We build and rent out site machines for solar farm contractors, who still set modules on the racks by hand. We want a radio-controlled tracked manipulator that carries a pallet of modules along the rows and sets them on the racks with a vacuum head on a boom.

1. Volume is 120 machines a year.
2. It must fit between rack rows and on a low-loader: no wider than 2.5 m over everything, and no more than 4,000 kg empty.
3. It works on soft ground. Mean ground pressure with a full pallet must stay under 50 kPa.
4. It travels at 2.5 km/h or more, and climbs 15 degrees with empty forks.
5. It picks up a 1,500 kg pallet by itself and lifts it to at least 1.5 m. The carriage must take ISO 2328 class 2 forks, since customers own them.
6. The head carries 300 kg to 4.8 m from the slewing centre, in every direction, on slopes of up to 5 degrees.
7. It holds a module level at 4.5 m above the ground. Modules are glass-faced, at least 1.9 x 1.0 m, and weigh up to 40 kg. The 300 kg is for pre-joined panels.
8. The operator walks beside it. An emergency stop, a lost radio link or the failure of one vacuum pump must not drop the load. The vacuum gear must meet EN 13155 where people stand near.
9. It works an eight-hour shift without a stop for energy, far from mains power.
10. It lives outdoors in rain, dust and mud. Daily service must not need the boom removed.
11. We are steel fabricators: we cut, fold, weld and bore. We have no foundry and no moulding, and will not buy press tools for this volume.

# The design

**Standing on soft ground**

Two loads govern: 1,500 kg on the forks, and 300 kg far out on a boom. I allow another 150 kg for wrist and head, so the boom's tip carries 450 kg, or 4.41 kN.

With full tanks and a pallet aboard the machine weighs about 5,615 kg, or 55.1 kN. The brief asks for tracks, and their width is mine to choose. Rubber tracks 230 mm wide on a 1,864 mm wheelbase give 64 kPa. At 320 mm the figure is 55.1 / (2 x 0.32 x 1.864) = 46 kPa.

Each sprocket has a 192 mm pitch radius and a 2,600 N m drive, so the two pull 27 kN. Climbing 15 degrees, with a tenth of the weight as rolling drag, asks 14.5 kN. At 250 degrees a second the machine makes 3.0 km/h, and the tracks then take 67 of the pump's 70 L/min.

That flow at 160 bar is 18.7 kW. Batteries for eight hours of it would hold 150 kWh and weigh about a tonne, which breaks the mass limit. A 37 kW diesel at full load burns roughly 83 L in a shift, and the tank holds 120 L.

**One machine, two lifts**

The boom cannot lift a pallet, so a two-stage fork mast stands at the front. Two rams raise the inner mast, and chains over its sheaves raise the carriage twice as far. Pallet and carriage then ask about 35 kN of the rams, which give 46 kN.

Tilt is tighter. With the forks up and the mast 6 degrees forward, the pallet's centre lies 1.06 m ahead of the pivot. That makes 15.6 kN m, and mast and forks add about 1.6. The two 63 mm tilt cylinders are rated at 18 kN m.

The boom must draw back to the pallet, whose middle is 2.96 m from the slewing axis. A boom with one sliding stage, sized for 4.8 m with the same overlap, comes in to only 3.0 m when level, which is just beyond the pallet's middle. Two stages of 1,380 mm bring the head in to 2.59 m and out to 5.35 m.

The sections are stock rectangular tube in S355: 220 x 160, 160 x 120 and 120 x 80, all with 5 mm walls. Folded and seam-welded boxes could be lighter, but each would need long seams held straight. Fully out, the fly section carries 4.41 kN at 2.42 m beyond its support. That is 10.7 kN m on 58.9 cm³, or 181 MPa. The middle section sees 145 MPa. Their own weight adds to both, and a slope of 5 degrees bends the fly section sideways by another 20 MPa. At 1.5 on yield, S355 allows 237. They slide on milled nylon pads, shimmed to 0.5 mm of play, because stock tube varies.

One cylinder inside moves the middle section, and leaf chains move the fly section twice as far. Raised to 65 degrees, this asks about 10 kN before friction. With the boom level and fully out, the pads press with about 80 kN in all, which at a friction of 0.2 asks 16 kN. In between, the two add up to about 20 kN at most. The cylinder pulls 24 kN and pushes more.

**Torque at each joint**

- Boom lift: 4.41 kN at 5.70 m is 25 kN m, and the boom adds about 6. The 80 mm cylinder gives 80 kN on a lever of 686 mm when level and 728 mm when raised. I rate it at 50 kN m.
- Slew: on 5 degrees the tip load asks 2.1 kN m and the boom a little more. The worm drive gives 6.
- Knuckle: a level head asks 4.41 x 0.541 = 2.4 kN m. The cylinder's shortest lever, 81 mm when fully folded, gives 3.9.
- Wrist swing: 0.14 kN m on 5 degrees, against 1.5.
- Drop slide: at most 4.4 kN, against 11.
- Head rotation: 300 kg carried 0.3 m off centre on 5 degrees is 77 N m, against 450.

Slew, wrist swing and head rotation have self-locking worm drives with their own bearings. Load-holding valves lock the boom, telescope, knuckle, drop and tilt cylinders. The mast's rams have hose-burst valves, and rest on a leak-free seat valve in their section of the valve bank, which shuts without current. A closed spool alone would let a raised pallet creep down. A head hung on a rope would be lighter, but it would swing and could not be turned to a rack. The 400 mm drop slide lowers a module without moving the boom.

**Keeping hold of the glass**

Eight 200 mm cups seal on 194 mm. At the alarm threshold of -70 kPa they hold 16.6 kN, 5.6 times the 300 kg load carried level. They form two circuits, each with its own pump, fuse and wires, and with one head bar as its reservoir. One circuit alone holds 8.3 kN, which is 2.8 times the load. Cups of 125 mm would leave it only 1.06 times, with nothing for jolts. The larger ones add 2 kg, half a percent of what the boom's tip carries.

The stop button, the transmitter's stop or a lost link opens two relays in series. That cuts every valve coil and the fuel solenoid. The vacuum supplies bypass those relays.

**Frame and balance**

Two main beams lie on two cross members between the track frames. With the boom over one side, nearly all the load leaves through the rear crossing, so 15 mm plates tie beam, cross member and deck together there. The engine sits low across the rear, and about 300 kg of steel slabs behind the nose beam balance it.

The slewing axis lies just ahead of the rear sprockets. Moving the tracks back would help the boom over the rear, but would leave the pallet hanging further ahead of the front idlers.

**What the shop makes**

At 120 a year, laser-cut plate, sawn tube and welding need no press tools or moulds. Frame and boom are S355, and covers are folded DC01. Seats for bushes and slewing drives are machined after welding, since heat moves them. Pins are 42CrMo4, most of them in bronze bushes, and rollers and sprockets are C45. I buy engine, pump, valves, cylinders, slewing and travel drives, tracks, forks, cups and electronics.

**Hoses, assembly and service**

Hoses and wires rise through the slewing drive's bore and twist by half a turn each way. One pair of lines feeds a four-section valve at the boom's nose through a drag chain, instead of a pair for each of the four wrist movements. A slip ring carries the vacuum units' current past the rotator.

Track frames and main frame are welded first. Running gear, power pack and tanks follow, then hood, mast, turret and boom. The boom nests from the fly section outward, and the wrist and head go on last. Hood panels come off with the turret in place, and hatches lie over both fillers, the oil filter and the radiator cap.

**Against the brief**

- Volume: met in method, with no press tools or moulds.
- Width: met, 2,234 mm over the door handles.
- Mass: missed by my sum. The parts come to about 3,915 kg without oil and fuel, and two full tanks add about 200 kg, which breaks the limit. At least 115 kg of plate must come out, and the balance be worked out again. That only just reaches the limit, so the first machine is to be weighed.
- Ground pressure: met as a mean, 46 kPa with full tanks. It is higher under the front with a pallet.
- Travel: speed met, 3.0 km/h. The pull for 15 degrees is there; stability on that grade is to be tested.
- Pallet: lift met, 2.04 m, on a class 2 carriage. Tilting back from full height has only about 5% in hand on level ground. Facing down 5 degrees, the pallet alone asks 14.7 x 1.24 = 18.3 kN m, more than the rated 18, so the tilt cylinders need a larger bore. The tilt and the stability with 1,500 kg are to be tested.
- Head load: met by calculation within 120 degrees of straight ahead, 300 kg to 5.35 m. Missed over the rear: 300 kg to 2.9 m, 165 kg at 4.0 m and 80 kg at full reach. The limiter enforces this chart. Full load at 4.8 m there would take more than 500 kg of extra ballast and break the mass limit. Question to the buyer: may the machine, 4.6 m long over its forks, drive out of the row to turn round for such loads, or must it carry stabiliser legs, at yet more mass?
- Placing height: met, 5.5 m at the cups. With the boom level they come down only to 0.52 m, so picking the bottom of a stack off raised forks is to be tested.
- Module size: met. The cups cover 1,760 x 656 mm.
- Holding the load: met by calculation, except with a failed pump at 300 kg. After a stop or a lost link, valves hold the boom, and the seat valve holds a raised pallet, whose creep is to be tested. With a failed pump at 300 kg, EN 13155's factor of 2 isn't shown yet: twice the 300 kg asks 7.9 of the other circuit's 8.3 kN on 5 degrees, and only if friction reaches 0.25. That friction on wet glass, the cups' pull on thin glass, and the failure of a pump at 300 kg are to be tested. If friction proves lower, the head needs larger cups. Until then the limiter is set to 155 kg where people stand near, which needs a friction of only about 0.05.
- Eight-hour shift: met by calculation, 83 of 120 L at full load.
- Weather: seals, drains and covers are in place; to be tested.
- Service: met, the boom stays on.

The frame's hardest-worked spot is the knee of the rear deck plates, at an estimated 204 MPa. I want strain gauges there on the first machine. Lifting gear is usually held to 1.5 on yield, here 237 MPa. Plates of 12 mm would miss that, at 255 MPa, so these are 15 mm thick. Fatigue at the welds of frame and boom is in none of these sums, and must be worked out before release.

The model that follows has neither the lighter plate, the larger tilt cylinders nor a cure for the rear yet. Next:

1. Find the mass to save.
2. Get the buyer's answer on the rear.
3. Fit tilt cylinders of a larger bore.
4. Work out fatigue at the welds of frame and boom.

All four hold up release, the second because the brief asks for the full head load in every direction.

design.py (build123d, millimetres) builds the pieces and their assembly, and ends with product, the parts list, where each made piece names the folder of its shop programs. Its other words: bodies: what moves as one, the first standing still; joins: how the copies of a body hold; joints: a tree, each at 0 in the pose drawn; stops: copies that meet at the end of a range; loops: pins that close a linkage; couples: gears, screws, belts and cables; cables: drawn only; order: each copy with the way it comes from, and how far; show: about six seconds of the product at work; slings: cloth or cord fast to two bodies; carries: the load of its use; yearly: how many are made in a year; spec: the ratings, loads, sizes and flows of such a product; drives: what moves each axis; tools: tool points with their payload. Part 1 of 7:

FILE: design.py
"""Tracked solar panel installation manipulator: a radio-controlled, diesel-hydraulic crawler with a fork mast for the
pallet, and a slewing three-section boom that carries a four-axis wrist and an eight-cup vacuum head.
+x is the machine's left, -y is ahead."""
from collections import namedtuple
from math import acos, asin, atan2, cos, degrees, dist, hypot, pi, radians, sin, tan

from build123d import *


SIDES = (1, -1)  # left, right
CLEAR = {3: 3.4, 4: 4.5, 5: 5.5, 6: 6.6, 8: 9, 10: 11, 12: 13.5, 16: 17.5}  # clearance holes, ISO 273
PITCH = {3: 0.5, 4: 0.7, 5: 0.8, 6: 1, 8: 1.25, 10: 1.5, 12: 1.75, 16: 2, 22: 1.5}
RUN, SLIP = 0.08, 0.2  # play of a shaft in its bush, and of a spigot that is welded
CLINCH = {5: (6.4, 8.7, 2), 6: (8.7, 11, 4)}  # self-clinching nuts: hole, body, height
RIVET_NUT, WELD_NUT = (11, 16), (14, 6.5)  # M8: hole and length; flats and height, DIN 929
LEAD = 1  # lead-in chamfer

# Tracks: rubber, 320 x 52.5 x 94
GAUGE, TRACK_W, LINK, LINKS, TEETH = 1800, 320, 52.5, 94, 23
AXLE_Z, IDLER_Y = 230, -840
WHEELBASE = (LINKS - TEETH) / 2 * LINK
SPROCKET_Y = IDLER_Y + WHEELBASE  # the rear tipping line, which lies behind the slew axis
PITCH_R, WHEEL_R, CARCASS_R, WHEEL_T = TEETH * LINK / (2 * pi), 178, 208, 25
ROLLER_D, ROLLER_WAIST, ROLLER_YS = 120, 66, [-595 + 320 * k for k in range(5)]
IDLER_HUB, IDLER_PLUG, ROLLER_GAP = 80, 22, 1.5
SEAL, SEAL_DEPTH, THRUST_PLAY = (52, 7), 14, 0.25  # in rollers and idlers; the seal's sizes are DIN 3760's, 40 x 52 x 7
END_COLLAR_BORE, END_COLLAR_D, END_COLLAR_FIT = 25, 40, 0.03  # and the interference on its seat
SPIGOT, SPIGOT_SLOT, SHOULDER_PLAY, SHAFT_WASHER = (22, 7), 22.5, 0.25, (35, 5)  # their shafts' ends
ROLLER_Z = AXLE_Z - WHEEL_R + ROLLER_D / 2
TRACK_IN, TRACK_T, TRACK_TOP, TRACK_REAR = 92, 8, 327, SPROCKET_Y - 210  # track frame: half the room inside, plate, top of the sides, rear end
YOKE_IN, YOKE_T, YOKE_H, YOKE_L, YOKE_BACK, YOKE_GUIDE = 78, 12, 70, 195, 15, 12
BULKHEAD_Y, REAR_BULKHEAD_Y, BULKHEAD_T, TENSIONER_BOLTS = -250, SPROCKET_Y - 235, 12, [(-45, 0), (45, 0)]
TENSIONER_W, TENSIONER_D, DIAPHRAGM_GAP = 124, 96, 4  # its flanges and its spring, and the room round them
TRACK_EDGE, SKID_Y, SKID_L = ROLLER_Z + 18, 45, 150
TENSIONER_L = BULKHEAD_Y - (IDLER_Y + YOKE_L + YOKE_BACK)
GREASE_Y, GREASE_SCREWS, LASHING_YS = -160, (-48, 48), (-590, 740)
MOTOR_PLATE_T, MOTOR_PILOT, MOTOR_PCD, HUB_PILOT, HUB_PCD = 20, 165, 200, 180, 220
MOTOR_FACE, MOTOR_END = -TRACK_IN - TRACK_T, -230
MOTOR_PLATE_R, MOTOR_PLATE_TAIL, MOTOR_RIB = 135, (380, 90), (12, 70, 121)  # the ribs' thickness, height and distance from the axle
MOTOR_SLOPE = degrees(asin(MOTOR_PLATE_R / hypot(*MOTOR_PLATE_TAIL)) - atan2(*MOTOR_PLATE_TAIL[::-1]))

# Bushes and pins
Bush = namedtuple("Bush", "bore seat length flange oversize")
SMALL_BUSH, BUSH, FOOT_BUSH = Bush(20, 25, 30, 0, 0.05), Bush(30, 38, 35, 50, 0.08), Bush(50, 60, 55, 76, 0.1)
PLAIN_BUSH = BUSH._replace(length=40, flange=0)  # at both ends of the tilt cylinders, 21 MPa under the rated pallet; two in the knuckle cylinder's foot
BUSH_FLANGE, END_PLAY = 5.5, 0.5
BUSH_ROOM = BUSH_FLANGE + END_PLAY
BOSS_D, BOSS_L, BOSS_LUG, FORK_T = 60, 94, 45, 12  # the boss of the nose and mast pivots, the radius of a lug round it, and the plates beside it
FORK_IN = BOSS_L / 2 + BUSH_ROOM
PIVOT_GRIP, CLEVIS_GRIP, LUG_T = 2 * (FORK_IN + FORK_T), 52, 10
TILT_GAP, TILT_GRIP = PLAIN_BUSH.length + 2, 74  # inside and outside a tilt cylinder's clevis
SHEAVE_GRIP, SHEAVE_LUG_T, TUBE_SCATTER = 48, 8, 1  # inside the boom; what a pin through a hollow section is made longer by
HEAD_FLAT, PIN_STOP = 15.5, (24, 10, 6)  # the flat on a pivot pin's head, from its axis, and the bar that keeps it from turning
PIN_STOP_AT = HEAD_FLAT + 0.5 + PIN_STOP[1] / 2
CIRCLIP = {20: (19, 1.2, 24.2), 30: (28.6, 1.5, 35.6)}  # DIN 471: groove, thickness, outside
PIN_HEAD, PIN_PLAY, PIN_TAIL = 5, 0.6, 7
GREASE_WAY, GREASE_OUT, NIPPLE_SEAT = 9, 4, 10  # in a pin: the bore along it, the outlet across it, the depth of its M10 x 1
KEEPER_T, KEEPER_W, KEEPER_DEPTH, KEEPER_SCREWS = 8, 30, 9, (-35, 35)  # axle holder after DIN 15058

# Main frame
HALF_W, FRONT_Y, REAR_Y = 1090, 480, 2050
RAIL_Z, DECK_T = (550, 630), 8
DECK_Z = RAIL_Z[1] + DECK_T
CROSS, CROSS_YS, CROSS_Z = (150, 100, 6), (-450, 450), 250
BEAM, BEAM_X, BEAM_Z, BEAM_CAP = (100, 150, 8), 480, (300, 450), 8
NOSE_BEAM, NOSE_BEAM_Y, NOSE_BEAM_Z = (100, 100, 6), -1025, 300
BEAM_FRONT = NOSE_BEAM_Y + NOSE_BEAM[0] / 2 + BEAM_CAP
NOSE_CHEEK_T, NOSE_CHEEK_RIM, NOSE_CHEEK_KNEE, NOSE_CHEEK_END = 8, 14, -850, -770  # the plates on both webs of each main beam
RAIL, RAIL_FRONT, BEARER = (40, 80, 4), -900, (60, 80, 4)
POST_T, POST_LAP, POST_R, POST_GAP = 15, 60, 120, 1.5  # the deck posts' plate, its lap on the cross member, its knee's radius and its play on the beam
POST_IN, POST_HEAD, POST_KNEE, POST_TOE, POST_Y = 380, 600, 670, 770, CROSS_YS[1] + (CROSS[0] + POST_T) / 2
SILL_X, FENDER_IN = HALF_W - RAIL[0] / 2, 540
RAIL_X = FENDER_IN + RAIL[0] / 2
OUTRIGGER_YS, OUTRIGGER_T = (-800, -150), 10
WELL_Y, WELL_WALL, WELL_FLAT, WELL_Z, TRAY_T, WELL_BACK = 1480, 10, 530, 300, 6, 8
WELL_SPAN, WING_IN = (WELL_Y + WELL_WALL, REAR_Y - WELL_BACK), 630
WEIGHT_Y, WEIGHT_T, WEIGHTS = (-960, -575), 25, 4  # the slabs behind the nose beam balance the engine and a boom over the rear
FENDER_T, FENDER_KNEE, FENDER_NOSE, FENDER_CHIN = 4, (-967, RAIL_Z[1]), (-1126, 335), 255
FENDER_SCREWS = [(x - (FENDER_IN + HALF_W) / 2, y) for x in (RAIL_X, SILL_X) for y in (-850, -220, 410)]
NOSE_SLOPE = degrees(atan2(FENDER_KNEE[1] - FENDER_NOSE[1], FENDER_KNEE[0] - FENDER_NOSE[0]))
LAMP_DOWN, LAMP_SCREWS = 95, [(-35, 0), (35, 0)]
HOSE_SLOT, HOSE_SLOT_AT, WIRE_HOLE, GUIDE_AT = (270, 120), (285, 1375), (-370, 1330), (220, 409)

# Hood
SKIN, SHOULDER_Z, ROOF_Z, ROOF_IN, COVER_Z = 3, 1135, 1245, 450, 1212
ROOF_X = HALF_W - (ROOF_Z - SHOULDER_Z)
HOOD_FOOT, HOOD_BOLTS = 1010, [(1030, y) for y in (820, 1180, 1700)]
LID_Y, LID_X, LID_SCREWS = 1430, 492, [(474, y) for y in (1480, 1740, 2000)]
DOOR_MID, DOOR_GAP, DOOR_W, DOOR_Z, DOOR_H, DOOR_LAP = 1265, 5, 525, 892, 424, 20
HINGE_GAP, HINGE_OUT, HINGE_ZS, HINGE_L = 6, 9, (-135, 135), 60
HINGE_REACH = DOOR_GAP + DOOR_W + HINGE_GAP  # from the middle post to the hinge line
LEAF_SCREWS = [(19, z) for z in (-18, 18)]
LATCH_AT, LATCH_HOLE, LATCH_SCREWS = HINGE_GAP + DOOR_W - 66, 76, [(0, -47), (0, 47)]
HINGE_NUTS = [(DOOR_MID + s * (HINGE_REACH + u), DOOR_Z + z + v) for s in SIDES for z in HINGE_ZS for u, v in LEAF_SCREWS]
DOOR_NUTS = [(LATCH_AT + u, v) for u, v in LATCH_SCREWS] + [(u, z + v) for z in HINGE_ZS for u, v in LEAF_SCREWS]
VENT, VENT_PITCH = (38, 28), (66, 54)
STOP_AT = (-560, 1866)
HINGE_LAP = 6  # the doorway clears the hinges' nuts
TAB_IN, TAB_ZS, TAB_X = 14, (680, 1100), 900  # the hood's panels are screwed to tabs
LEDGE, COVER_SCREWS = 34, [(ROOF_IN - 20, y) for y in (560, 940, 1060, 1380)]  # under the slew cover
HATCH_D, FILTER_HATCH_D, FILLER_HATCH_Y = 100, 200, 560  # flush covers over the fillers
TAB_YS = (FRONT_Y + SKIN + TAB_IN, REAR_Y - SKIN - TAB_IN)
INTAKE_SLOT, INTAKE_PITCH, INTAKE_SLOTS, INTAKE_X = (110, 16), 26, 19, -890  # in roof and chamfer outboard of the cooler
GUARD_X, GUARD_Z, GUARD_T, GUARD_BOSS = (-795, 264), (DECK_Z + 2, 1206), 2, (20, 10)  # behind the rear grille
GUARD_SCREWS, HEAT_MAT, HEAT_MAT_AT = [(x, z) for x in (-704, -264, 176) for z in (660, 1186)], (540, 490, 6), (-210, 922)

# Engine bay
ENGINE_AT, ENGINE_FEET, MOUNT_H, FLYWHEEL_X = (-210, 1760, 560), [(x, y) for x in (-230, 230) for y in (-200, 200)], 50, 430
FOOT_Z = WELL_Z + TRAY_T + MOUNT_H - ENGINE_AT[2]
EXHAUST_AT = (0, 215)  # from the engine's middle: midway between the rear rubber mounts
PUMP_BOLTS = [(-73, 0), (73, 0)]  # SAE B, two bolts
COOLER_AT, RADIATOR_CAP, COOLER_BOLTS = (-760, 1760), (15, 150), [(x, y) for x in (-68, 68) for y in (-200, 200)]
CORE, CORE_OPEN, CORE_SCREWS = (90, 480, 500), (424, 396), [(y, z) for y in (-226, 226) for z in (80, 420)]
DUCT_X, DUCT_Y, DUCT_GAP = COOLER_AT[0] - CORE[0] / 2, 1495, 6  # the corner of the wall round the cooler's intake, and its gap to the hood
DUCT_SEAL = (2.5, 10, 8)  # beside the sheet, over its edge, and the bulb's free height
TANK, TANK_X, TANK_Y, TANK_FOOT, TANK_TOP = (610, 610, 340), 695, 905, 6, 6  # 120 litres
TANK_BOLTS = [(x, y) for x in (-220, 220) for y in (-327, 327)]
FILLER, FILLER_NECK, FILLER_LEAN, FILLER_SCREWS = (235, -240), (60, 180), 36, [(-42, 0), (0, -42), (42, 0), (0, 42)]  # x is outboard
PICK_UP, PICK_UP_D, PICK_UP_DEPTH, TANK_PORT = (-120, 200), 110, 312, 52
FILTER, FILTER_D, FILTER_LID, HAND_HOLE = (-120, -110), 156, 124, 150
BAFFLE_Y, BAFFLE, DRAIN_X, GAUGE_ZS, TANK_BOSS = 50, (500, 300), -100, (43, 297), (30, 10)
VALVE_AT, VALVE_BOLTS, VALVE_BASE, SECTION = (760, 1370), [(x, y) for x in (-215, 215) for y in (-50, 50)], 12, 45
BATTERY_AT, BATTERY, BATTERY_PAD, STRAP_BOLTS = (830, 1750), (175, 350, 190), 3, [(0, -203), (0, 203)]
SWITCH_AT, SWITCH, SWITCH_BOLTS = (965, 1580), (70, 70, 50), [(0, -47), (0, 47)]
BOX_AT, BOX, BOX_BOLTS = (-850, 1375), (240, 160, 70), [(-132, 0), (132, 0)]
BOX_SCREWS = [(x, y) for x in (-110, 110) for y in (-70, 70)]
GLAND_XS, GLAND_Z, PLUG_XS = range(-91, 92, 26), 19, (-84, -65, -50, -17, 17, 38, 62, 84)
BOARD, BOARD_Z, BOARD_SCREWS = (210, 90, 2), 12, [(-100, -40), (100, -40), (-22, -20), (52, -26), (-100, 40), (0, 40), (100, 40)]
PLUG_PEG_Y = -36  # the pegs of the two vacuum plugs
RECEIVER_AT, RECEIVER_BOLTS = (-540, 1375), [(-112, 0), (112, 0)]
LEVEL_AT, SENSOR_SCREWS = (0, 640), [(-32, 0), (32, 0)]
START_RELAY_AT, HORN_AT, CASE_BOLTS = (-150, 1390), (-220, 550), [(-55, 0), (55, 0)]
REEL, REEL_SCREWS, WIRE_OUT = (70, 70, 45), [(-44, 0), (44, 0)], 25  # draw-wire sensors, drawn out to 1805 on the boom and 1240 on the mast; the wire's height over their seat

# Slewing drives: radii of housing, ring and bore; heights of housing and ring; worm's offset, height, radius, half length; bolt circles
Slew = namedtuple("Slew", "outer ring bore low high worm worm_z worm_r worm_l fixed_pcd ring_pcd fixed_m ring_m fixed_at ring_at")
TWELVE, SIX, FOUR = range(15, 360, 30), (0, 45, 135, 180, 225, 315), range(0, 360, 90)
SLEW = Slew(292, 255, 200, 75, 150, 350, 20, 55, 270, 540, 460, 16, 16, TWELVE, TWELVE)
SWING = Slew(140, 100, 50, 45, 72, 150, 39, 37, 105, 240, 165, 10, 10, SIX, SIX)
ROTATOR = Slew(85, 55, 28, 55, 80, 90, 28, 26, 65, 140, 86, 10, 8, FOUR, range(0, 360, 60))
PLATES = (12, 15, 20, 25)  # each drive's seat is faced after welding out of the next of these, and what stays is the pilot for its bore

# Pedestal and turret
SLEW_Y, SLEW_Z, PEDESTAL, PEDESTAL_BASE, PEDESTAL_TOP = 1000, 1130, (457, 10), 15, 23
TURRET_Z, TURRET_BASE, TURRET_Y = SLEW_Z + SLEW.high, 18, 470
TURRET_FLOOR = TURRET_Z + TURRET_BASE
CHEEK_IN, CHEEK_T, TURRET_WALL = 104, 15, 12
BOOM_PIVOT, LIFT_FOOT, LIFT_PIN = (350, 1940), (-360, 1480), 40  # from the slew axis, and over the floor
TURRET_GRIP = 2 * (CHEEK_IN + CHEEK_T)

# Boom: stations are y on its axis from the pivot, with all sections drawn in
BOOM_ANGLE, BOOM_RANGE, BOOM_RISE, STROKE, BOOM_OUT = 24, (0, 65), 160, 1380, 500
OUTER, MIDDLE, FLY = (160, 220, 5), (120, 160, 5), (80, 120, 5)
OUTER_Y, MIDDLE_Y, FLY_Y, END_T = (-1830, 750), (-1980, 600), (-2010, 520), 12
BOOM_DRAIN, BOOM_DRAIN_IN = 12, 15  # in the floor of each section whose tail is closed, and from that tail
FOOT_BOSS_D, BRACKET_T, COLLAR_T, MIDDLE_COLLAR_T = 90, 12, 12, 10
LIFT_HEAD = (-1790, -200)
COLLAR_GRIP = OUTER[0] + 2 * COLLAR_T
PAD_L, PAD_WS, PAD_SCREWS, PAD_PLAY, PAD_IN, TAIL_PAD_IN = 120, (60, 100, 104), (-40, 0, 40), 0.5, 80, 105
PAD_FLOOR, PAD_SLEEVE, PAD_COLLAR, PAD_INSERT, PAD_GREASE = 4.2, 10, 1.5, (12, 10), 20
PAD_SHIM, SEAM_RELIEF, NIPPLE_XS = 1.5, (22, 3), (-20, 20)  # the tail pads' groove clears the weld bead inside a section, which is laid with its seam in the roof
THICK_PAD = (OUTER[1] - MIDDLE[1]) / 2 - OUTER[2] - PAD_SHIM - PAD_PLAY
THIN_PAD = (MIDDLE[1] - FLY[1]) / 2 - MIDDLE[2] - PAD_SHIM - PAD_PLAY
SHEAVE_R, SHEAVE_W, CHAIN_D = 44, SMALL_BUSH.length, 12
NOSE_SHEAVE_Y, TAIL_SHEAVE = -1010, (44, MIDDLE_Y[1] + END_T + 56, -50)
TELESCOPE_BORE, TELESCOPE_D, TELESCOPE_ROD, GLAND_BOLTS = 55, 65, 32, [(x, z) for x in (-25, 25) for z in (-17, 17)]
ROD_BLOCK, ROD_BOLTS, ROD_BOLT_DEPTH, BOOM_END_T = (33, 44, 110), [(0, -11), (0, 11)], 28, 15  # the port block at the rod's end
ROD_VALVE, ROD_VALVE_AT, ROD_VALVE_SCREWS = (76, 70, 90), (678, -12), [(y, z) for y in (-28, 28) for z in (-14, 14)]  # its holding valve
SHOE_Y, BARREL_SHOE_T, BARREL_NECK = NOSE_SHEAVE_Y + 75, 20, 40
DRAW_IN = (TAIL_SHEAVE[0], TAIL_SHEAVE[2] - SHEAVE_R)  # the retract chain under the middle section
CHAIN_BLOCK, CHAIN_BLOCK_Y, RETRACT_BLOCK_Y = (50, 40, 20), FLY_Y[1] - 23, -1600
BLOCK_BOLTS, FLY_LUG = [(x, y) for x in (-17, 17) for y in (-11, 11)], (18, 34, 20)
ANCHORS = {"Mast": (16, 70, 25, 22), "Extend": (12, 70, 30, 22), "Retract": (12, 24, 0, 14)}  # chain anchors: thread, shank, stand-off as set, width
HAND_HOLE_Y, HAND_HOLE_D, HAND_HOLE_SCREWS = 665, 140, [(y, z) for y in (-68, 68) for z in (-68, 68)]
TRAY_X, TRAY_Z, TRAY_Y = -135, 70, (-1650, 100)
CHAIN, CHAIN_R, CHAIN_END = (80, 40, 3), 90, -1500  # drag chain and its carrier tube
CARRIER_Z, CARRIER_END, CARRIER_PORT = TRAY_Z + CHAIN[1] / 2 + 2 * CHAIN_R, -100, -1780
CHAIN_SCREWS = [(-22, -20), (22, -20)]
NOSE_Y, JIB_IN, JIB_T, JIB_ROOT, JIB_TIP = -2400, 34, 8, 65, 42
JIB_Y, NOSE_PLATE_TOP = FLY_Y[0] - END_T, JIB_ROOT + 2
WRIST_VALVE_Y, WRIST_VALVE_SCREWS = -2115, [(-60, 0), (60, 0)]
BOOM_SENSOR_Y, BOOM_REEL, KNUCKLE_SENSOR, WIRE_LUG_HOLES = 350, (-1500, -62), (-150, 40), (35, 55)

# Wrist, from the nose pin; z is along the drop arm
KNUCKLE_ANGLE, KNUCKLE_RANGE, KNUCKLE_FOOT, KNUCKLE_HEAD = 12, (-55, 45), (-1940, 150), (0, 155)
KNUCKLE_FRONT, KNUCKLE_TOP, KNUCKLE_WALL, FLANGE_T = -240, 125, 8, 12
KNUCKLE_GRIP, KNUCKLE_LUG_R, KNUCKLE_LAP = 2 * (JIB_IN + JIB_T + LUG_T), 36, (178, 38)  # the lugs of the cylinder's foot; their lap's length and lower edge
SWING_Y, SWING_Z, SWING_ANGLE, SWING_REACH = -176, -70, -61, 365
SWING_BEAM, SWING_TAIL = (80, 120, 5), 100
CLAMP_HOLE = 40  # the swing drive's flanges are held by it to be faced; a plug in the upper one keeps the rain out of the drive
SWING_BEAM_Z = SWING_Z - SWING.high - FLANGE_T - SWING_BEAM[1] / 2
SLEEVE, SLEEVE_Z, DROP, DROP_Z, DROP_RANGE = (100, 100, 5), (-670, 105), (80, 80, 6), (-870, -90), (-100, 300)
DROP_PINS, PUCK_Z, PUCK_D, GUIDE_Z, GUIDE_T, DROP_CABLE_Z = (65, -790), -130, 12, -640, 16, -835
GUIDE_XS, CABLE_HOLE, CABLE_BORE = (-19, 19), 20, 28  # two pucks and two shoes on each face run astride the seam, and keep the drop tube from turning
SLIDE_PLAY, SHOE_D, SHOE_T, SHOE_POCKET, GUIDE_L, DOG = 0.15, 22, 4, 2, 35, (8.5, 3)
PUCK_SHIM = 1
DROP_DRAIN, DROP_DRAIN_Z = 8, DROP_Z[0] + 10  # just over the drop flange's weld
SHOE_BACK = (DROP[0] - SLEEVE[0]) / 2 + SLIDE_PLAY + SHOE_T  # from the sleeve's outer face
DROP_PORT_Z, DROP_PORT_FACE, DROP_VALVE_XS, VALVE_GRIP = 30, 42, (-14, 14), 58  # the drop valve is flanged to the cylinder through the sleeve's wall
ROTATOR_Z = DROP_Z[0] - FLANGE_T
SLIP_RING, SLIP_RING_FLANGE, SLIP_RING_SHAFT, SLIP_RING_PCD = (30, 56), (52, 3), (16, 86), 42  # in the rotator's bore; diameters and lengths
HEAD_Z, HEAD_ANGLE, NECK, NECK_FLANGE, NECK_PORT = -1160, 67, (51, 6), 10, 75
BAR, BAR_L, BAR_Y, HEAD_PLATE, HEAD_PLATE_T = (40, 40, 3), 2080, 180, 350, 8
HEAD_SLOT, HEAD_SLOT_PITCH = (100, 24), (160, 264)
NECK_TOP = ROTATOR_Z - ROTATOR.high - NECK_FLANGE - HEAD_Z
SLIDER, SLIDER_L, CUP_XS, CUP_OUT, CUP_Z, CUP_D = (50, 50, 4), 50, (-780, -380, 380, 780), 48, -125, 200
VACUUM_X, VACUUM_SCREWS, BAR_PORT, ALARM_X = 200, [(0, -60), (0, 60)], 90, 298

# Mast
MAST_PIVOT, MAST_LUG_X, TILT_RANGE = (-1125, 300), 325, (-12, 6)
CHANNEL, TIE_T = (130, 50, 12), 20
OUTER_MAST, OUTER_MAST_Z, INNER_MAST, INNER_MAST_Z = (345, -1255), (95, 1540), (288, -1285), (1040, 2520)
OUTER_BACK, INNER_BACK = OUTER_MAST[1] + CHANNEL[0] / 2, INNER_MAST[1] + CHANNEL[0] / 2
FOOT_TIE_Z, MID_TIE_Z, YOKE_TIE_Z, INNER_TIE_H = (230, 380), (1180, 1280), 1500, 80
RAM_AT, RAM_RANGE, RAM_D = (265, -1135), (-975, 25), 55
RAM_Z = FOOT_TIE_Z[1] + TIE_T
TILT_HEAD, TILT_FOOT, TILT_X = (-1120, 560), (CROSS_YS[0], 520), OUTER_MAST[0] + TIE_T / 2
STUB_SHOULDER, STUB_SEAT, STUB_SPIGOT, MAST_ROLLER, SHIM_T = 11.5, 40, 25, (105.6, 30), 3
MAST_SENSOR_X, MAST_SENSOR_Z = -97, sum(MID_TIE_Z) / 2
MAST_ROLLER_ZS, CARRIAGE_ROLLER_ZS = (1110, 1460), (2090, 2410)
MAST_SHEAVE, MAST_SHEAVE_R = (170, -1192, 2375), 52  # the chains come down 30 behind the middle tie, where a socket goes on their nuts
CARRIAGE_X = INNER_MAST[0] - (OUTER_MAST[0] - INNER_MAST[0])
FORK_BAR, FORK_BAR_Y, FORK_BAR_X, FORK_BAR_ZS = (30, 100), -1440, 520, (2085, 2392)  # ISO 2328 class 2: 407 over the bars
LIP, LIP_FLANK, NOTCH_W, NOTCH_XS = (16, 13), 20, 16, [s * x for s in SIDES for x in (300, 380, 460)]  # ISO 2328 class 2: the hooks' lip, its flank's angle, the latch notches
FORK, FORK_X, FORK_Z, CHAIN_LUG_Z = (100, 35, 1070), 380, 1960, 2150
BACKREST_Y, BACKREST_T, BACKREST_RAIL, BACKREST_BAR, BACKREST_ZS = -1475, 12, (30, 30, 2), (20, 20, 2), (2595, 2905)

# Pinned cylinders: bore, barrel, rod, length between the pins when shut, stroke; each end's (pin, outside, width, neck)
Ram = namedtuple("Ram", "bore barrel rod shut stroke foot head")
LIFT = Ram(80, 95, 45, 1155, 925, (LIFT_PIN, 76, 2 * CHEEK_IN - 2, 45), (LIFT_PIN, 76, OUTER[0] - 2, 50))  # cross tubes, so that the pins work in shear
TILT = Ram(63, 75, 32, 615, 85, (BUSH.bore, 60, TILT_GRIP, 82), (BUSH.bore, 60, TILT_GRIP, 82))
KNUCKLE = Ram(70, 80, 32, 374, 238, (PLAIN_BUSH.seat, 54, 2 * (JIB_IN + JIB_T) - 2, 32), (BUSH.bore, 54, 2 * FORK_IN - 2, 32))
DROP_RAM = Ram(40, 50, 25, DROP_PINS[0] - DROP_PINS[1] + DROP_RANGE[0], 400, (20, 36, 86, 18), (20, 36, 64, 60))
PISTON, TRANSDUCER_AT, KNUCKLE_NIPPLE = 30, (LIFT.barrel / 2 + 16, LIFT.foot[3] + 40), KNUCKLE.foot[1] / 2 + 2


# ---------------------------------------------------------------- Features
# Each runs along an axis over a span; its sketch has (y, z), (x, z) or (x, y) for "X", "Y" or "Z".

AXES = {"X": Axis.X, "Y": Axis.Y, "Z": Axis.Z}
CUT = Mode.SUBTRACT


def both(size, middle=0):
    return middle - size / 2, middle + size / 2


def circle_of(d, angles):
    return [(d / 2 * cos(radians(a)), d / 2 * sin(radians(a))) for a in angles]


def shifted(points, by):
    return [(u + by[0], v + by[1]) for u, v in points]


def mirrored(corners):
    """A whole outline from its right half, which runs upward."""
    return [*corners, *[(-c[0], *c[1:]) for c in reversed(corners)]]


def sketch_plane(axis, span):
    return {"X": Plane.YZ.offset(span[0]), "Y": Plane.XZ.offset(-span[0]), "Z": Plane.XY.offset(span[0])}[axis]


def pull(sketch, axis, span, mode):
    extrude(sketch, amount=span[1] - span[0], dir=AXES[axis].direction, mode=mode)


def prism(axis, span, *outlines, mode=Mode.ADD):
    """Polygons, extruded; a corner's third number is its radius."""
    with BuildSketch(sketch_plane(axis, span)) as sketch:
        faces = []
        for corners in outlines:
            points = [c[:2] for c in corners]
            turns_left = sum(a[0] * b[1] - a[1] * b[0] for a, b in zip(points, points[1:] + points[:1])) > 0
            faces.append(Polygon(*(points if turns_left else points[::-1]), align=None, mode=Mode.PRIVATE))
        add(faces)
        for u, v, r in (c for corners in outlines for c in corners if len(c) > 2):
            fillet(sketch.vertices().sort_by_distance((u, v, 0))[0], r)
    pull(sketch.sketch, axis, span, mode)


def lobed(axis, span, lobes, mode=Mode.ADD):
    """The outline drawn anticlockwise round corners (u, v) and circles (u, v, radius), extruded."""
    lobes = [(*c, 0)[:3] for c in lobes]
    pairs = list(zip(lobes, lobes[1:] + lobes[:1]))
    outward = [atan2(b[1] - a[1], b[0] - a[0]) - acos((a[2] - b[2]) / dist(a[:2], b[:2])) for a, b in pairs]
    with BuildSketch(sketch_plane(axis, span)) as sketch:
        with BuildLine():
            for (a, b), now, then in zip(pairs, outward, outward[1:] + outward[:1]):
                Line(*[(u + r * cos(now), v + r * sin(now)) for u, v, r in (a, b)])
                if b[2]:
                    CenterArc(b[:2], b[2], degrees(now), degrees(then - now) % 360)
        make_face()
    pull(sketch.sketch, axis, span, mode)


def pads(axis, span, size, centres=((0, 0),), r=0, mode=Mode.ADD):
    """Rectangles with round corners, extruded."""
    with BuildSketch(sketch_plane(axis, span)) as sketch:
        with Locations(*centres):
            RectangleRounded(*size, r) if r else Rectangle(*size)
    pull(sketch.sketch, axis, span, mode)


def block(xs, ys, zs, mode=Mode.ADD):
    xs, ys, zs = sorted(xs), sorted(ys), sorted(zs)
    pads("Z", zs, (xs[1] - xs[0], ys[1] - ys[0]), [(sum(xs) / 2, sum(ys) / 2)], mode=mode)


def rounds(axis, span, d, centres=((0, 0),), mode=Mode.ADD):
    with BuildSketch(sketch_plane(axis, span)) as sketch:
        with Locations(*centres):
            Circle(d / 2)
    pull(sketch.sketch, axis, span, mode)


def holes(axis, d, centres=((0, 0),), span=(-4000, 4000)):
    rounds(axis, span, d, centres, CUT)


def windows(axis, size, centres=((0, 0),), r=0, span=(-4000, 4000)):
    pads(axis, span, size, centres, r, CUT)


def hexagon(span, flats, mode=Mode.ADD):
    with BuildSketch(sketch_plane("Z", span)) as sketch:
        RegularPolygon(flats / 2, 6, major_radius=False)
    pull(sketch.sketch, "Z", span, mode)


def spun(profile, mode=Mode.ADD):
    """A profile of (radius, z), revolved about z."""
    with BuildSketch(Plane.XZ) as sketch:
        Polygon(*profile, align=None)
    revolve(sketch.sketch, Axis.Z, mode=mode)


def sleeve(bore, d, span, lead=LEAD):
    """A turned ring on z with all four edges chamfered."""
    (a, b), i, o = span, bore / 2, d / 2
    spun([(i + lead, a), (o - lead, a), (o, a + lead), (o, b - lead), (o - lead, b), (i + lead, b), (i, b - lead), (i, a + lead)])


def box_section(axis, span, section):
    """Cold-formed hollow section, EN 10219: the corners' outside radius is two walls."""
    w, h, wall = section
    pads(axis, span, (w, h), r=2 * wall)
    windows(axis, (w - 2 * wall, h - 2 * wall), r=wall)


def folded(axis, span, path, t, r):
    """Sheet bent to an inside radius r. The path is one of its faces; the metal lies to the left of it."""
    ways = [atan2(b[1] - a[1], b[0] - a[0]) for a, b in zip(path, path[1:])]
    near, far = [], []
    for (u, v), before, after in zip(path, ways[:1] + ways, ways + ways[-1:]):
        turn = (after - before + pi) % (2 * pi) - pi
        reach, way = t / cos(turn / 2), before + turn / 2
        radii = [()] * 2 if abs(turn) < 1e-9 else [(r + t,), (r,)] if turn > 0 else [(r,), (r + t,)]
        near.append((u, v, *radii[0]))
        far.append((u - reach * sin(way), v + reach * cos(way), *radii[1]))
    prism(axis, span, near + far[::-1])


def grid(columns, rows, middle=(0, 0), pitch=VENT_PITCH):
    return [(middle[0] + (i - (columns - 1) / 2) * pitch[0], middle[1] + (k - (rows - 1) / 2) * pitch[1]) for i in range(columns) for k in range(rows)]


def fitting_screws(d):
    """Round the flange of a tank fitting whose body is d across."""
    return circle_of(d + 18, (30, 150, 270))


def keeper_screws(pin, d):
    """Where a keeper plate's screws stand, under a pin at (y, z)."""
    return [(pin[0] + y, pin[1] - d / 2 + KEEPER_DEPTH - KEEPER_W / 2 - 0.2) for y in KEEPER_SCREWS]


def plate_for(t):
    return min(plate for plate in PLATES if plate > t)


def flange(d, t, drive, pcd, m, angles, bore):
    """A slewing drive's seat on z = 0, with the pilot for its bore above it."""
    with BuildPart() as part:
        rounds("Z", (-t, 0), d)
        rounds("Z", (0, plate_for(t) - t), 2 * drive.bore - SLIP)
        holes("Z", CLEAR[m], circle_of(pcd, angles))
        holes("Z", bore)
    return part.part


# ---------------------------------------------------------------- Bushes, pins, sheaves

def bush(size):
    """A bronze bush; its flange, if it has one, stands on z = 0. Its bore is turned large, and closes to size as it is pressed in."""
    i, o, f = round(size.bore + 0.8 * size.oversize, 2) / 2, (size.seat + size.oversize) / 2, size.flange / 2
    top = [(o, 0), (f, 0), (f, BUSH_FLANGE - 0.5), (f - 0.5, BUSH_FLANGE), (i + 0.5, BUSH_FLANGE), (i, BUSH_FLANGE - 0.5)] if f else [(o, -0.5), (o - 0.5, 0), (i + 0.5, 0), (i, -0.5)]
    with BuildPart() as part:
        spun([(i, 0.5 - size.length), (i + 0.5, -size.length), (o - 0.5, -size.length), (o, 0.5 - size.length), *top])
    return part.part


def make_plain_bush():
    return bush(PLAIN_BUSH)


def make_sheave_bush():
    return bush(SMALL_BUSH)


def make_flanged_bush():
    return bush(BUSH)


def make_foot_bush():
    return bush(FOOT_BUSH)


def bush_boss(length):
    with BuildPart() as part:
        sleeve(BUSH.seat, BOSS_D - SLIP, both(length))
    return part.part


def make_pivot_boss():
    return bush_boss(BOSS_L)


def make_tilt_boss():
    return bush_boss(PLAIN_BUSH.length)


def grease_way(top, outlet):
    holes("Z", GREASE_WAY, span=(outlet - 5, top))
    holes("Z", 10, span=(top - NIPPLE_SEAT, top))
    holes("Y", GREASE_OUT, [(0, outlet)], (0, 100))


def headed_pin(d, grip, greased=False, tail=PIN_TAIL):
    """The head bears on z = 0; a DIN 471 circlip sits behind the grip."""
    groove, clip, _ = CIRCLIP[d]
    r, head, seat = (d - RUN) / 2, d / 2 + 4, -grip - PIN_PLAY
    with BuildPart() as part:
        spun([(0, seat - tail), (r - LEAD, seat - tail), (r, seat - tail + LEAD), (r, 0), (head, 0), (head, PIN_HEAD - LEAD), (head - LEAD, PIN_HEAD), (0, PIN_HEAD)])
        spun([(groove / 2, seat - clip - 0.1), (d, seat - clip - 0.1), (d, seat), (groove / 2, seat)], CUT)
        if greased:
            grease_way(PIN_HEAD, -grip / 2)
    return part.part


def stopped_pin(grip, **more):
    """A flat on its head lies against a stop, so that it turns only in its bush."""
    with BuildPart() as part:
        add(headed_pin(BUSH.bore, grip, **more))
        block(both(BUSH.bore), (-BUSH.bore, -HEAD_FLAT), (0, PIN_HEAD), CUT)
    return part.part


def make_pivot_pin():
    return stopped_pin(PIVOT_GRIP, greased=True)


def make_tilt_pin():
    return stopped_pin(TILT_GRIP, greased=True)


def make_knuckle_pin():
    """Short enough to pass between the middle section's collars; its bushes are greased through the cylinder's eye."""
    return stopped_pin(KNUCKLE_GRIP, tail=PIN_HEAD)


def make_pin_stop():
    with BuildPart() as part:
        pads("X", both(PIN_STOP[0]), PIN_STOP[1:])
    return part.part


def make_clevis_pin():
    return headed_pin(SMALL_BUSH.bore, CLEVIS_GRIP, greased=True)


def make_sheave_pin():
    """Lies inside the boom, where the sheaves' bushes need no grease."""
    return headed_pin(SMALL_BUSH.bore, SHEAVE_GRIP)


def make_long_pin():
    return headed_pin(SMALL_BUSH.bore, SLEEVE[0] + TUBE_SCATTER)


def make_drop_pin():
    return headed_pin(SMALL_BUSH.bore, DROP[0] + TUBE_SCATTER)


def kept_pin(d, grip):
    """A plain pin through a grip that is centred on z = 0, with a slot for its keeper plate."""
    r, (low, high) = (d - RUN) / 2, (-grip / 2 - KEEPER_T - 10, grip / 2 + 4)
    with BuildPart() as part:
        spun([(0, low), (r - 2, low), (r, low + 2), (r, high - 2), (r - 2, high), (0, high)])
        block(both(2 * d), (-d, KEEPER_DEPTH - d / 2), (-grip / 2 - KEEPER_T - 0.4, -grip / 2 + 0.4), CUT)
        grease_way(high, 28)
    return part.part


def make_boom_pin():
    return kept_pin(FOOT_BUSH.bore, TURRET_GRIP)


def make_lift_foot_pin():
    return kept_pin(LIFT_PIN, TURRET_GRIP)


def make_lift_head_pin():
    return kept_pin(LIFT_PIN, COLLAR_GRIP)


def make_keeper_plate():
    with BuildPart() as part:
        pads("X", (-KEEPER_T, 0), (100, KEEPER_W), r=5)
        holes("X", CLEAR[10], [(y, 0) for y in KEEPER_SCREWS])
    return part.part


def chain_sheave(r):
    """For leaf chain, which runs between the flanges."""
    with BuildPart() as part:
        sleeve(SMALL_BUSH.seat, 2 * r + 8, both(SHEAVE_W))
        spun([(r - CHAIN_D / 2, -11), (2 * r, -11), (2 * r, 11), (r - CHAIN_D / 2, 11)], CUT)
    return part.part


def make_sheave():
    return chain_sheave(SHEAVE_R)


def make_mast_sheave():
    return chain_sheave(MAST_SHEAVE_R)


# ---------------------------------------------------------------- Undercarriage

def make_track_side():
    edge = TRACK_EDGE
    scallops = [c for y in ROLLER_YS for c in ((y - 70, edge, 20), (y - 28, ROLLER_Z - 30, 20), (y + 28, ROLLER_Z - 30, 20), (y + 70, edge, 20))]
    with BuildPart() as part:
        prism("X", both(TRACK_T), [(IDLER_Y - 70, edge, 60), *scallops, (TRACK_REAR, edge, 5), (TRACK_REAR, TRACK_TOP, 5), (IDLER_Y - 70, TRACK_TOP, 60)])
        windows("X", (260, SHAFT_WASHER[0] + 5), [(IDLER_Y - 60, AXLE_Z)], 12)  # way for the idler's end bolts
        slots = [(y, ROLLER_Z + (SPIGOT[0] - SPIGOT_SLOT) / 2) for y in ROLLER_YS]  # the frame stands on the shafts' spigots
        holes("X", SPIGOT_SLOT, slots)
        windows("X", (SPIGOT_SLOT, 40), shifted(slots, (0, -20)))
        holes("X", 64, [(GREASE_Y, AXLE_Z)])
        holes("X", 8, [(GREASE_Y + y, AXLE_Z) for y in GREASE_SCREWS])
    return part.part


def make_track_top():
    """Forked round the idler, so that the sides bear its thrust in a turn."""
    with BuildPart() as part:
        block(both(2 * TRACK_IN + TRACK_T), (IDLER_Y, TRACK_REAR - 5), (0, TRACK_T))
        windows("Z", (2 * WHEEL_T, 2 * WHEEL_R + 44), [(0, IDLER_Y)], 20)
    return part.part


def make_bulkhead():
    with BuildPart() as part:
        block(both(2 * TRACK_IN), (0, BULKHEAD_T), (-50, TRACK_TOP - AXLE_Z))
        holes("Y", 36)
        holes("Y", CLEAR[12], TENSIONER_BOLTS)
    return part.part


def make_diaphragm():
    """Carries a web of the front cross member on across the track frame; the tensioner slides in through it"""
    with BuildPart() as part:
        block(both(2 * TRACK_IN), both(BULKHEAD_T), (TRACK_EDGE - AXLE_Z, TRACK_TOP - AXLE_Z))
        windows("Y", (TENSIONER_W + 2 * DIAPHRAGM_GAP, TENSIONER_D + 2 * DIAPHRAGM_GAP), r=40)
    return part.part


def make_track_skid():
    """Bears the upper run between its guide lugs."""
    h = AXLE_Z + WHEEL_R - TRACK_TOP - TRACK_T - 2
    with BuildPart() as part:
        prism("X", both(WHEEL_T), mirrored([(SKID_L / 2, 0), (SKID_L / 2 - 15, h, 45)]))
    return part.part


def make_yoke_guide():
    with BuildPart() as part:
        pads("Y", both(230), (YOKE_GUIDE, YOKE_GUIDE))
    return part.part


def make_motor_plate():
    with BuildPart() as part:
        lobed("X", both(MOTOR_PLATE_T), [(0, 0, MOTOR_PLATE_R), *[(-MOTOR_PLATE_TAIL[0], s * MOTOR_PLATE_TAIL[1]) for s in SIDES]])
        holes("X", MOTOR_PILOT + 0.6)
        holes("X", CLEAR[12], circle_of(MOTOR_PCD, range(0, 360, 45)))
    return part.part


def make_motor_rib():
    """Stands on the motor plate's inner face, and is highest where that plate leaves the track frame."""
    t, h, _ = MOTOR_RIB
    with BuildPart() as part:
        prism("Z", both(t), [(0, 30), (0, -365), (20, -365), (h, -260, 40), (h, -130, 40), (20, 30)])
    return part.part


def make_lashing_eye():
    with BuildPart() as part:
        lobed("Z", both(15), [(26, 0, 28), (0, 48), (0, -48)])
        holes("Z", 28, [(26, 0)])
    return part.part


def make_grease_cover():
    with BuildPart() as part:
        pads("X", (0, SKIN), (124, 84), r=20)
        holes("X", CLEAR[8], [(y, 0) for y in GREASE_SCREWS])
    return part.part


def make_sprocket():
    """Its teeth stand in the holes between the track's steel cores."""
    tooth = [(WHEEL_R - 5, -3.8), (203, -1.4), (203, 1.4), (WHEEL_R - 5, 3.8)]  # radius, degrees from its middle
    with BuildPart() as part:
        rounds("X", both(WHEEL_T), 2 * WHEEL_R)
        prism("X", both(WHEEL_T), *[[circle_of(2 * r, [90 + 360 * k / TEETH + a])[0] for r, a in tooth] for k in range(TEETH)])
        holes("X", HUB_PILOT + 0.6)
        holes("X", CLEAR[12], circle_of(HUB_PCD, range(0, 360, 40)))
    return part.part


def make_idler_disc():
    with BuildPart() as part:
        rounds("Z", both(WHEEL_T), 2 * WHEEL_R)
        holes("Z", IDLER_HUB)
        holes("Z", 70, circle_of(210, range(0, 360, 72)))
    return part.part


def bush_seat(room):
    """From the middle of a roller or an idler that runs in this half width, to where its bushes' flanges lie."""
    return room - ROLLER_GAP - SEAL_DEPTH


def sealed_hub(d, room, plug):
    """Bored for two bushes and two seals, and filled with oil through a plug."""
    end, floor, seat, seal = room - ROLLER_GAP, bush_seat(room), BUSH.seat / 2, SEAL[0] / 2
    half = [(seat, floor - LEAD), (seat + LEAD, floor), (seal, floor), (seal, end - LEAD), (seal + LEAD, end), (d / 2 - LEAD, end), (d / 2, end - LEAD)]
    spun([*half, *[(r, -z) for r, z in reversed(half)]])
    holes("Y", 10, [(0, plug)], (0, d))


def make_idler_hub():
    with BuildPart() as part:
        sealed_hub(IDLER_HUB - SLIP, YOKE_IN, IDLER_PLUG)
    return part.part


def make_track_roller():
    with BuildPart() as part:
        sealed_hub(ROLLER_D, TRACK_IN, 0)
        spun([(ROLLER_WAIST / 2, -46), (ROLLER_D, -46), (ROLLER_D, 46), (ROLLER_WAIST / 2, 46)], CUT)  # waist for the track's guide lugs
    return part.part


END_COLLAR_L = ROLLER_GAP + SEAL_DEPTH - BUSH_FLANGE - THRUST_PLAY - SHOULDER_PLAY


def make_end_collar():
    """Takes the side thrust from a bush's flange, in the oil, into the plate that bears on z = 0. The seal runs on its rim."""
    i, o = END_COLLAR_BORE / 2, END_COLLAR_D / 2
    with BuildPart() as part:
        spun([(i, 0.5 - END_COLLAR_L), (i + 0.5, -END_COLLAR_L), (o - 0.5, -END_COLLAR_L), (o, 0.5 - END_COLLAR_L), (o, -LEAD), (o - 0.5, 0), (i + 0.5, 0), (i, -0.5)])
    return part.part


def axle(room):
    """A fixed shaft with a collar's seat, a spigot and an M12 hole at each end."""
    r, spigot, seat = (BUSH.bore - RUN) / 2, SPIGOT[0] / 2, (END_COLLAR_BORE + END_COLLAR_FIT) / 2
    end, shoulder = room + SPIGOT[1], room - SHOULDER_PLAY
    thrust = shoulder - END_COLLAR_L
    half = [(0, end), (spigot - LEAD, end), (spigot, end - LEAD), (spigot, shoulder), (seat - 0.5, shoulder), (seat, shoulder - LEAD), (seat, thrust), (r - 0.5, thrust), (r, thrust - LEAD)]
    with BuildPart() as part:
        spun([*half, *[(u, -z) for u, z in reversed(half)]])
        holes("Z", 12, span=(end - 32, end))
        holes("Z", 12, span=(-end, 32 - end))
    return part.part


def make_roller_shaft():
    return axle(TRACK_IN)


def make_idler_shaft():
    return axle(YOKE_IN)


def make_yoke_arm():
    """The track's tension seats the shaft in its slot."""
    slot = (SPIGOT[0] - SPIGOT_SLOT) / 2
    with BuildPart() as part:
        lobed("X", both(YOKE_T), [(0, 0, YOKE_H / 2), (YOKE_L, -YOKE_H / 2), (YOKE_L, YOKE_H / 2)])
        holes("X", SPIGOT_SLOT, [(slot, 0)])
        windows("X", (40, SPIGOT_SLOT), [(slot - 20, 0)])
    return part.part


def make_yoke_back():
    with BuildPart() as part:
        pads("Y", (0, YOKE_BACK), (2 * (YOKE_IN + YOKE_T), YOKE_H))
        holes("Y", CLEAR[12], TENSIONER_BOLTS)
    return part.part


# ---------------------------------------------------------------- Main frame

def make_cross_member():
    with BuildPart() as part:
        box_section("X", both(GAUGE - 2 * (TRACK_IN + TRACK_T)), CROSS)
    return part.part


def make_main_beam():
    with BuildPart() as part:
        box_section("Y", (BEAM_FRONT, WELL_Y), BEAM)
    return part.part


def make_beam_cap():
    with BuildPart() as part:
        block(both(BEAM[0]), (-BEAM_CAP, 0), (-NOSE_BEAM[1] / 2, BEAM_Z[1] - NOSE_BEAM_Z))
    return part.part


def make_nose_cheek():
    """Closes the nose beam's end, and ties it to the main beam's outer web."""
    front, (low, top) = NOSE_BEAM_Y - NOSE_BEAM[0] / 2 - NOSE_CHEEK_T, both(NOSE_BEAM[1] + 2 * NOSE_CHEEK_RIM, NOSE_BEAM_Z)
    web = both(BEAM[1] - 5 * BEAM[2], sum(BEAM_Z) / 2)
    with BuildPart() as part:
        prism("X", both(NOSE_CHEEK_T), [(front, low, 20), (BEAM_FRONT, low, 40), (NOSE_CHEEK_KNEE, web[0], 60), (NOSE_CHEEK_END, web[0], 40), (NOSE_CHEEK_END, web[1], 40),
                                        (BEAM_FRONT - BEAM_CAP, web[1], 40), (front, top, 20)])
    return part.part


def make_nose_gusset():
    """The same on the inner web, with a jaw for the nose beam."""
    with BuildPart() as part:
        add(make_nose_cheek())
        windows("X", (2 * NOSE_BEAM[0], NOSE_BEAM[1] + 0.6), [(NOSE_BEAM_Y - NOSE_BEAM[0] / 2, NOSE_BEAM_Z)], 2 * NOSE_BEAM[2])
        windows("X", (NOSE_BEAM[0], 3 * NOSE_BEAM[1]), [(NOSE_BEAM_Y - 0.8 * NOSE_BEAM[0], NOSE_BEAM_Z)])
    return part.part


def make_nose_beam():
    with BuildPart() as part:
        box_section("X", both(2 * BEAM_X + BEAM[0]), NOSE_BEAM)
    return part.part


def make_pivot_lug():
    reach = NOSE_BEAM_Y - NOSE_BEAM[0] / 2 - MAST_PIVOT[0]
    with BuildPart() as part:
        lobed("X", both(FORK_T), [(0, 0, 32), (reach, -38), (reach, 38)])
        holes("X", BUSH.bore)
    return part.part


def make_tilt_anchor():
    """Sits astride the cross member, and is welded down both of its webs."""
    top, leg = CROSS_Z + CROSS[1] / 2 - TILT_FOOT[1], CROSS[0] / 2 + 40
    with BuildPart() as part:
        lobed("X", both(TIE_T), [(0, 0, BOSS_LUG), (-leg, top), (-leg, top - 88), (leg, top - 88), (leg, top)])
        windows("X", (CROSS[0] + 0.6, 2 * CROSS[1]), [(0, top - CROSS[1])], 2 * CROSS[2])
        holes("X", BOSS_D)
    return part.part


def make_hose_guide():
    """Stands on a cross member and carries the mast's hoses."""
    foot = CROSS_Z + CROSS[1] / 2 - GUIDE_AT[1]
    with BuildPart() as part:
        lobed("Z", (-6, 0), [(0, 0, 42), (-45, foot), (45, foot)])
        holes("Z", 50)
    return part.part

def make_outrigger():
    """Stands on a main beam and carries the fender's rail and the sill."""
    inner, outer, (low, top) = BEAM_X - 34, SILL_X - RAIL[0] / 2, RAIL_Z
    with BuildPart() as part:
        prism("Y", both(OUTRIGGER_T), [(inner, BEAM_Z[1]), (RAIL_X + 60, BEAM_Z[1]), (outer, low + 10), (outer, top), (FENDER_IN + RAIL[0] + 1, top),
                                       (FENDER_IN + RAIL[0] + 1, low), (FENDER_IN - 20, low), (inner, BEAM_Z[1] + 30)])
    return part.part


def fender_rail(end, x):
    with BuildPart() as part:
        box_section("Y", (RAIL_FRONT, end), RAIL)
        holes("Z", RIVET_NUT[0], [(0, y) for u, y in FENDER_SCREWS if u * x > 0], (0, RAIL[1]))
    return part.part


def make_sill():
    return fender_rail(WELL_SPAN[1], 1)


def make_fender_rail():
    return fender_rail(FRONT_Y, -1)


def make_deck_bearer():
    with BuildPart() as part:
        box_section("X", both(2 * SILL_X - RAIL[0]), BEARER)
    return part.part


def make_deck_post():
    """Is welded round a main beam and along the rear cross member's web, and carries the load of beam and deck out toward the track"""
    (low, foot), top = both(POST_LAP, CROSS_Z), RAIL_Z[0]
    with BuildPart() as part:
        prism("Y", both(POST_T), [(POST_IN, low, 10), (POST_TOE, low, 10), (POST_TOE, foot), (POST_KNEE, foot, POST_R), (POST_HEAD, top), (POST_IN, top)])
        windows("Y", (BEAM[0] + POST_GAP, BEAM[1] + POST_GAP), [(BEAM_X, (sum(BEAM_Z) - POST_GAP) / 2)], 2 * BEAM[2])  # cut to suit the beam as measured
    return part.part


WELL = [(WELL_FLAT, WELL_Z), (HALF_W, RAIL_Z[0])]


def make_well_wall():
    with BuildPart() as part:
        prism("Y", (0, WELL_WALL), mirrored([*WELL, (HALF_W - RAIL[0], RAIL_Z[0]), (HALF_W - RAIL[0], RAIL_Z[1])]))
    return part.part


def make_well_back():
    with BuildPart() as part:
        prism("Y", (0, WELL_BACK), mirrored([*WELL, (HALF_W, DECK_Z)]))
    return part.part


def make_counterweight():
    """Its front corners are cut away for the nose beam's gussets."""
    (front, rear), side, notch = WEIGHT_Y, BEAM_X + BEAM[0] / 2, BEAM_X - BEAM[0] / 2 - NOSE_CHEEK_T - 10
    with BuildPart() as part:
        prism("Z", (-WEIGHT_T, 0), mirrored([(notch, front, 15), (notch, NOSE_CHEEK_KNEE, 15), (side, NOSE_CHEEK_KNEE, 15), (side, rear, 20)]))
    return part.part


def make_engine_tray():
    rim = [a + 0.96 * (b - a) for a, b in zip(*WELL)]
    with BuildPart() as part:
        folded("Y", WELL_SPAN, [(-rim[0], rim[1]), (-WELL_FLAT, WELL_Z), (WELL_FLAT, WELL_Z), rim], TRAY_T, 15)
        holes("Z", CLEAR[12], shifted(ENGINE_FEET, ENGINE_AT))
        holes("Z", 110, [ENGINE_AT[:2]])  # reaches the sump's plug, and drains the well
        holes("Z", 76, shifted([EXHAUST_AT], ENGINE_AT))
    return part.part


TANKS_AT = [(s * TANK_X, TANK_Y) for s in SIDES]


def make_deck():
    with BuildPart() as part:
        block(both(2 * HALF_W), (FRONT_Y, WELL_SPAN[0]), (-DECK_T, 0))
        holes("Z", PEDESTAL[0] + SLIP, [(0, SLEW_Y)])  # cut to suit the tube as measured
        windows("Z", HOSE_SLOT, [HOSE_SLOT_AT], 20)
        holes("Z", 50, [WIRE_HOLE])
        holes("Z", 8, [(s * x, y) for s in SIDES for x, y in HOOD_BOLTS if y < WELL_Y])
        holes("Z", 8, [p for at in TANKS_AT for p in shifted(TANK_BOLTS, at)] + shifted(VALVE_BOLTS, VALVE_AT))
        holes("Z", 60, [(s * (TANK_X + DRAIN_X), TANK_Y) for s in SIDES])  # the tanks' drain plugs
        holes("Z", 6, shifted(BOX_BOLTS, BOX_AT) + shifted(RECEIVER_BOLTS, RECEIVER_AT) + shifted(CASE_BOLTS, START_RELAY_AT) + shifted(CASE_BOLTS, HORN_AT))
        holes("Z", 4, shifted(SENSOR_SCREWS, LEVEL_AT))
    return part.part


def wing(side, bolts, screws=()):
    with BuildPart() as part:
        block((side * WING_IN, side * HALF_W), WELL_SPAN, (-DECK_T, 0))
        holes("Z", 8, [(side * x, y) for x, y in HOOD_BOLTS if y > WELL_Y] + bolts)
        if screws:
            holes("Z", 6, screws)
    return part.part


def make_left_wing():
    return wing(1, shifted(STRAP_BOLTS, BATTERY_AT), shifted(SWITCH_BOLTS, SWITCH_AT))


def make_right_wing():
    return wing(-1, shifted(COOLER_BOLTS, COOLER_AT))


def make_pedestal_base():
    with BuildPart() as part:
        pads("Z", (0, PEDESTAL_BASE), (2 * BEAM_X + 50, 560), r=30)
        holes("Z", 300)
    return part.part


def make_pedestal_web():
    """Boxes the pedestal's base to the deck, which takes the boom's moment from the tube."""
    with BuildPart() as part:
        pads("X", both(LUG_T), (440, RAIL_Z[1] - BEAM_Z[1] - PEDESTAL_BASE))
    return part.part


def make_pedestal_tube():
    with BuildPart() as part:
        rounds("Z", (BEAM_Z[1] + PEDESTAL_BASE, SLEW_Z - PEDESTAL_TOP), PEDESTAL[0])
        holes("Z", PEDESTAL[0] - 2 * PEDESTAL[1])
    return part.part


def make_pedestal_flange():
    return flange(2 * SLEW.outer, PEDESTAL_TOP, SLEW, SLEW.fixed_pcd, SLEW.fixed_m, SLEW.fixed_at, 360)


# ---------------------------------------------------------------- Fenders, hood, tanks

LAMP_SEAT = Pos(0, *FENDER_KNEE) * Rot(NOSE_SLOPE, 0, 0) * Pos(0, -LAMP_DOWN, FENDER_T)


def make_fender():
    with BuildPart() as part:
        folded("X", both(HALF_W - FENDER_IN), [(FENDER_NOSE[0], FENDER_CHIN), FENDER_NOSE, FENDER_KNEE, (FRONT_Y, RAIL_Z[1])], FENDER_T, 8)
        holes("Z", CLEAR[8], FENDER_SCREWS)
        with Locations(LAMP_SEAT):
            Cylinder(8, 20, mode=CUT)
            with Locations(*LAMP_SCREWS):
                Cylinder(CLEAR[6] / 2, 20, mode=CUT)
    return part.part
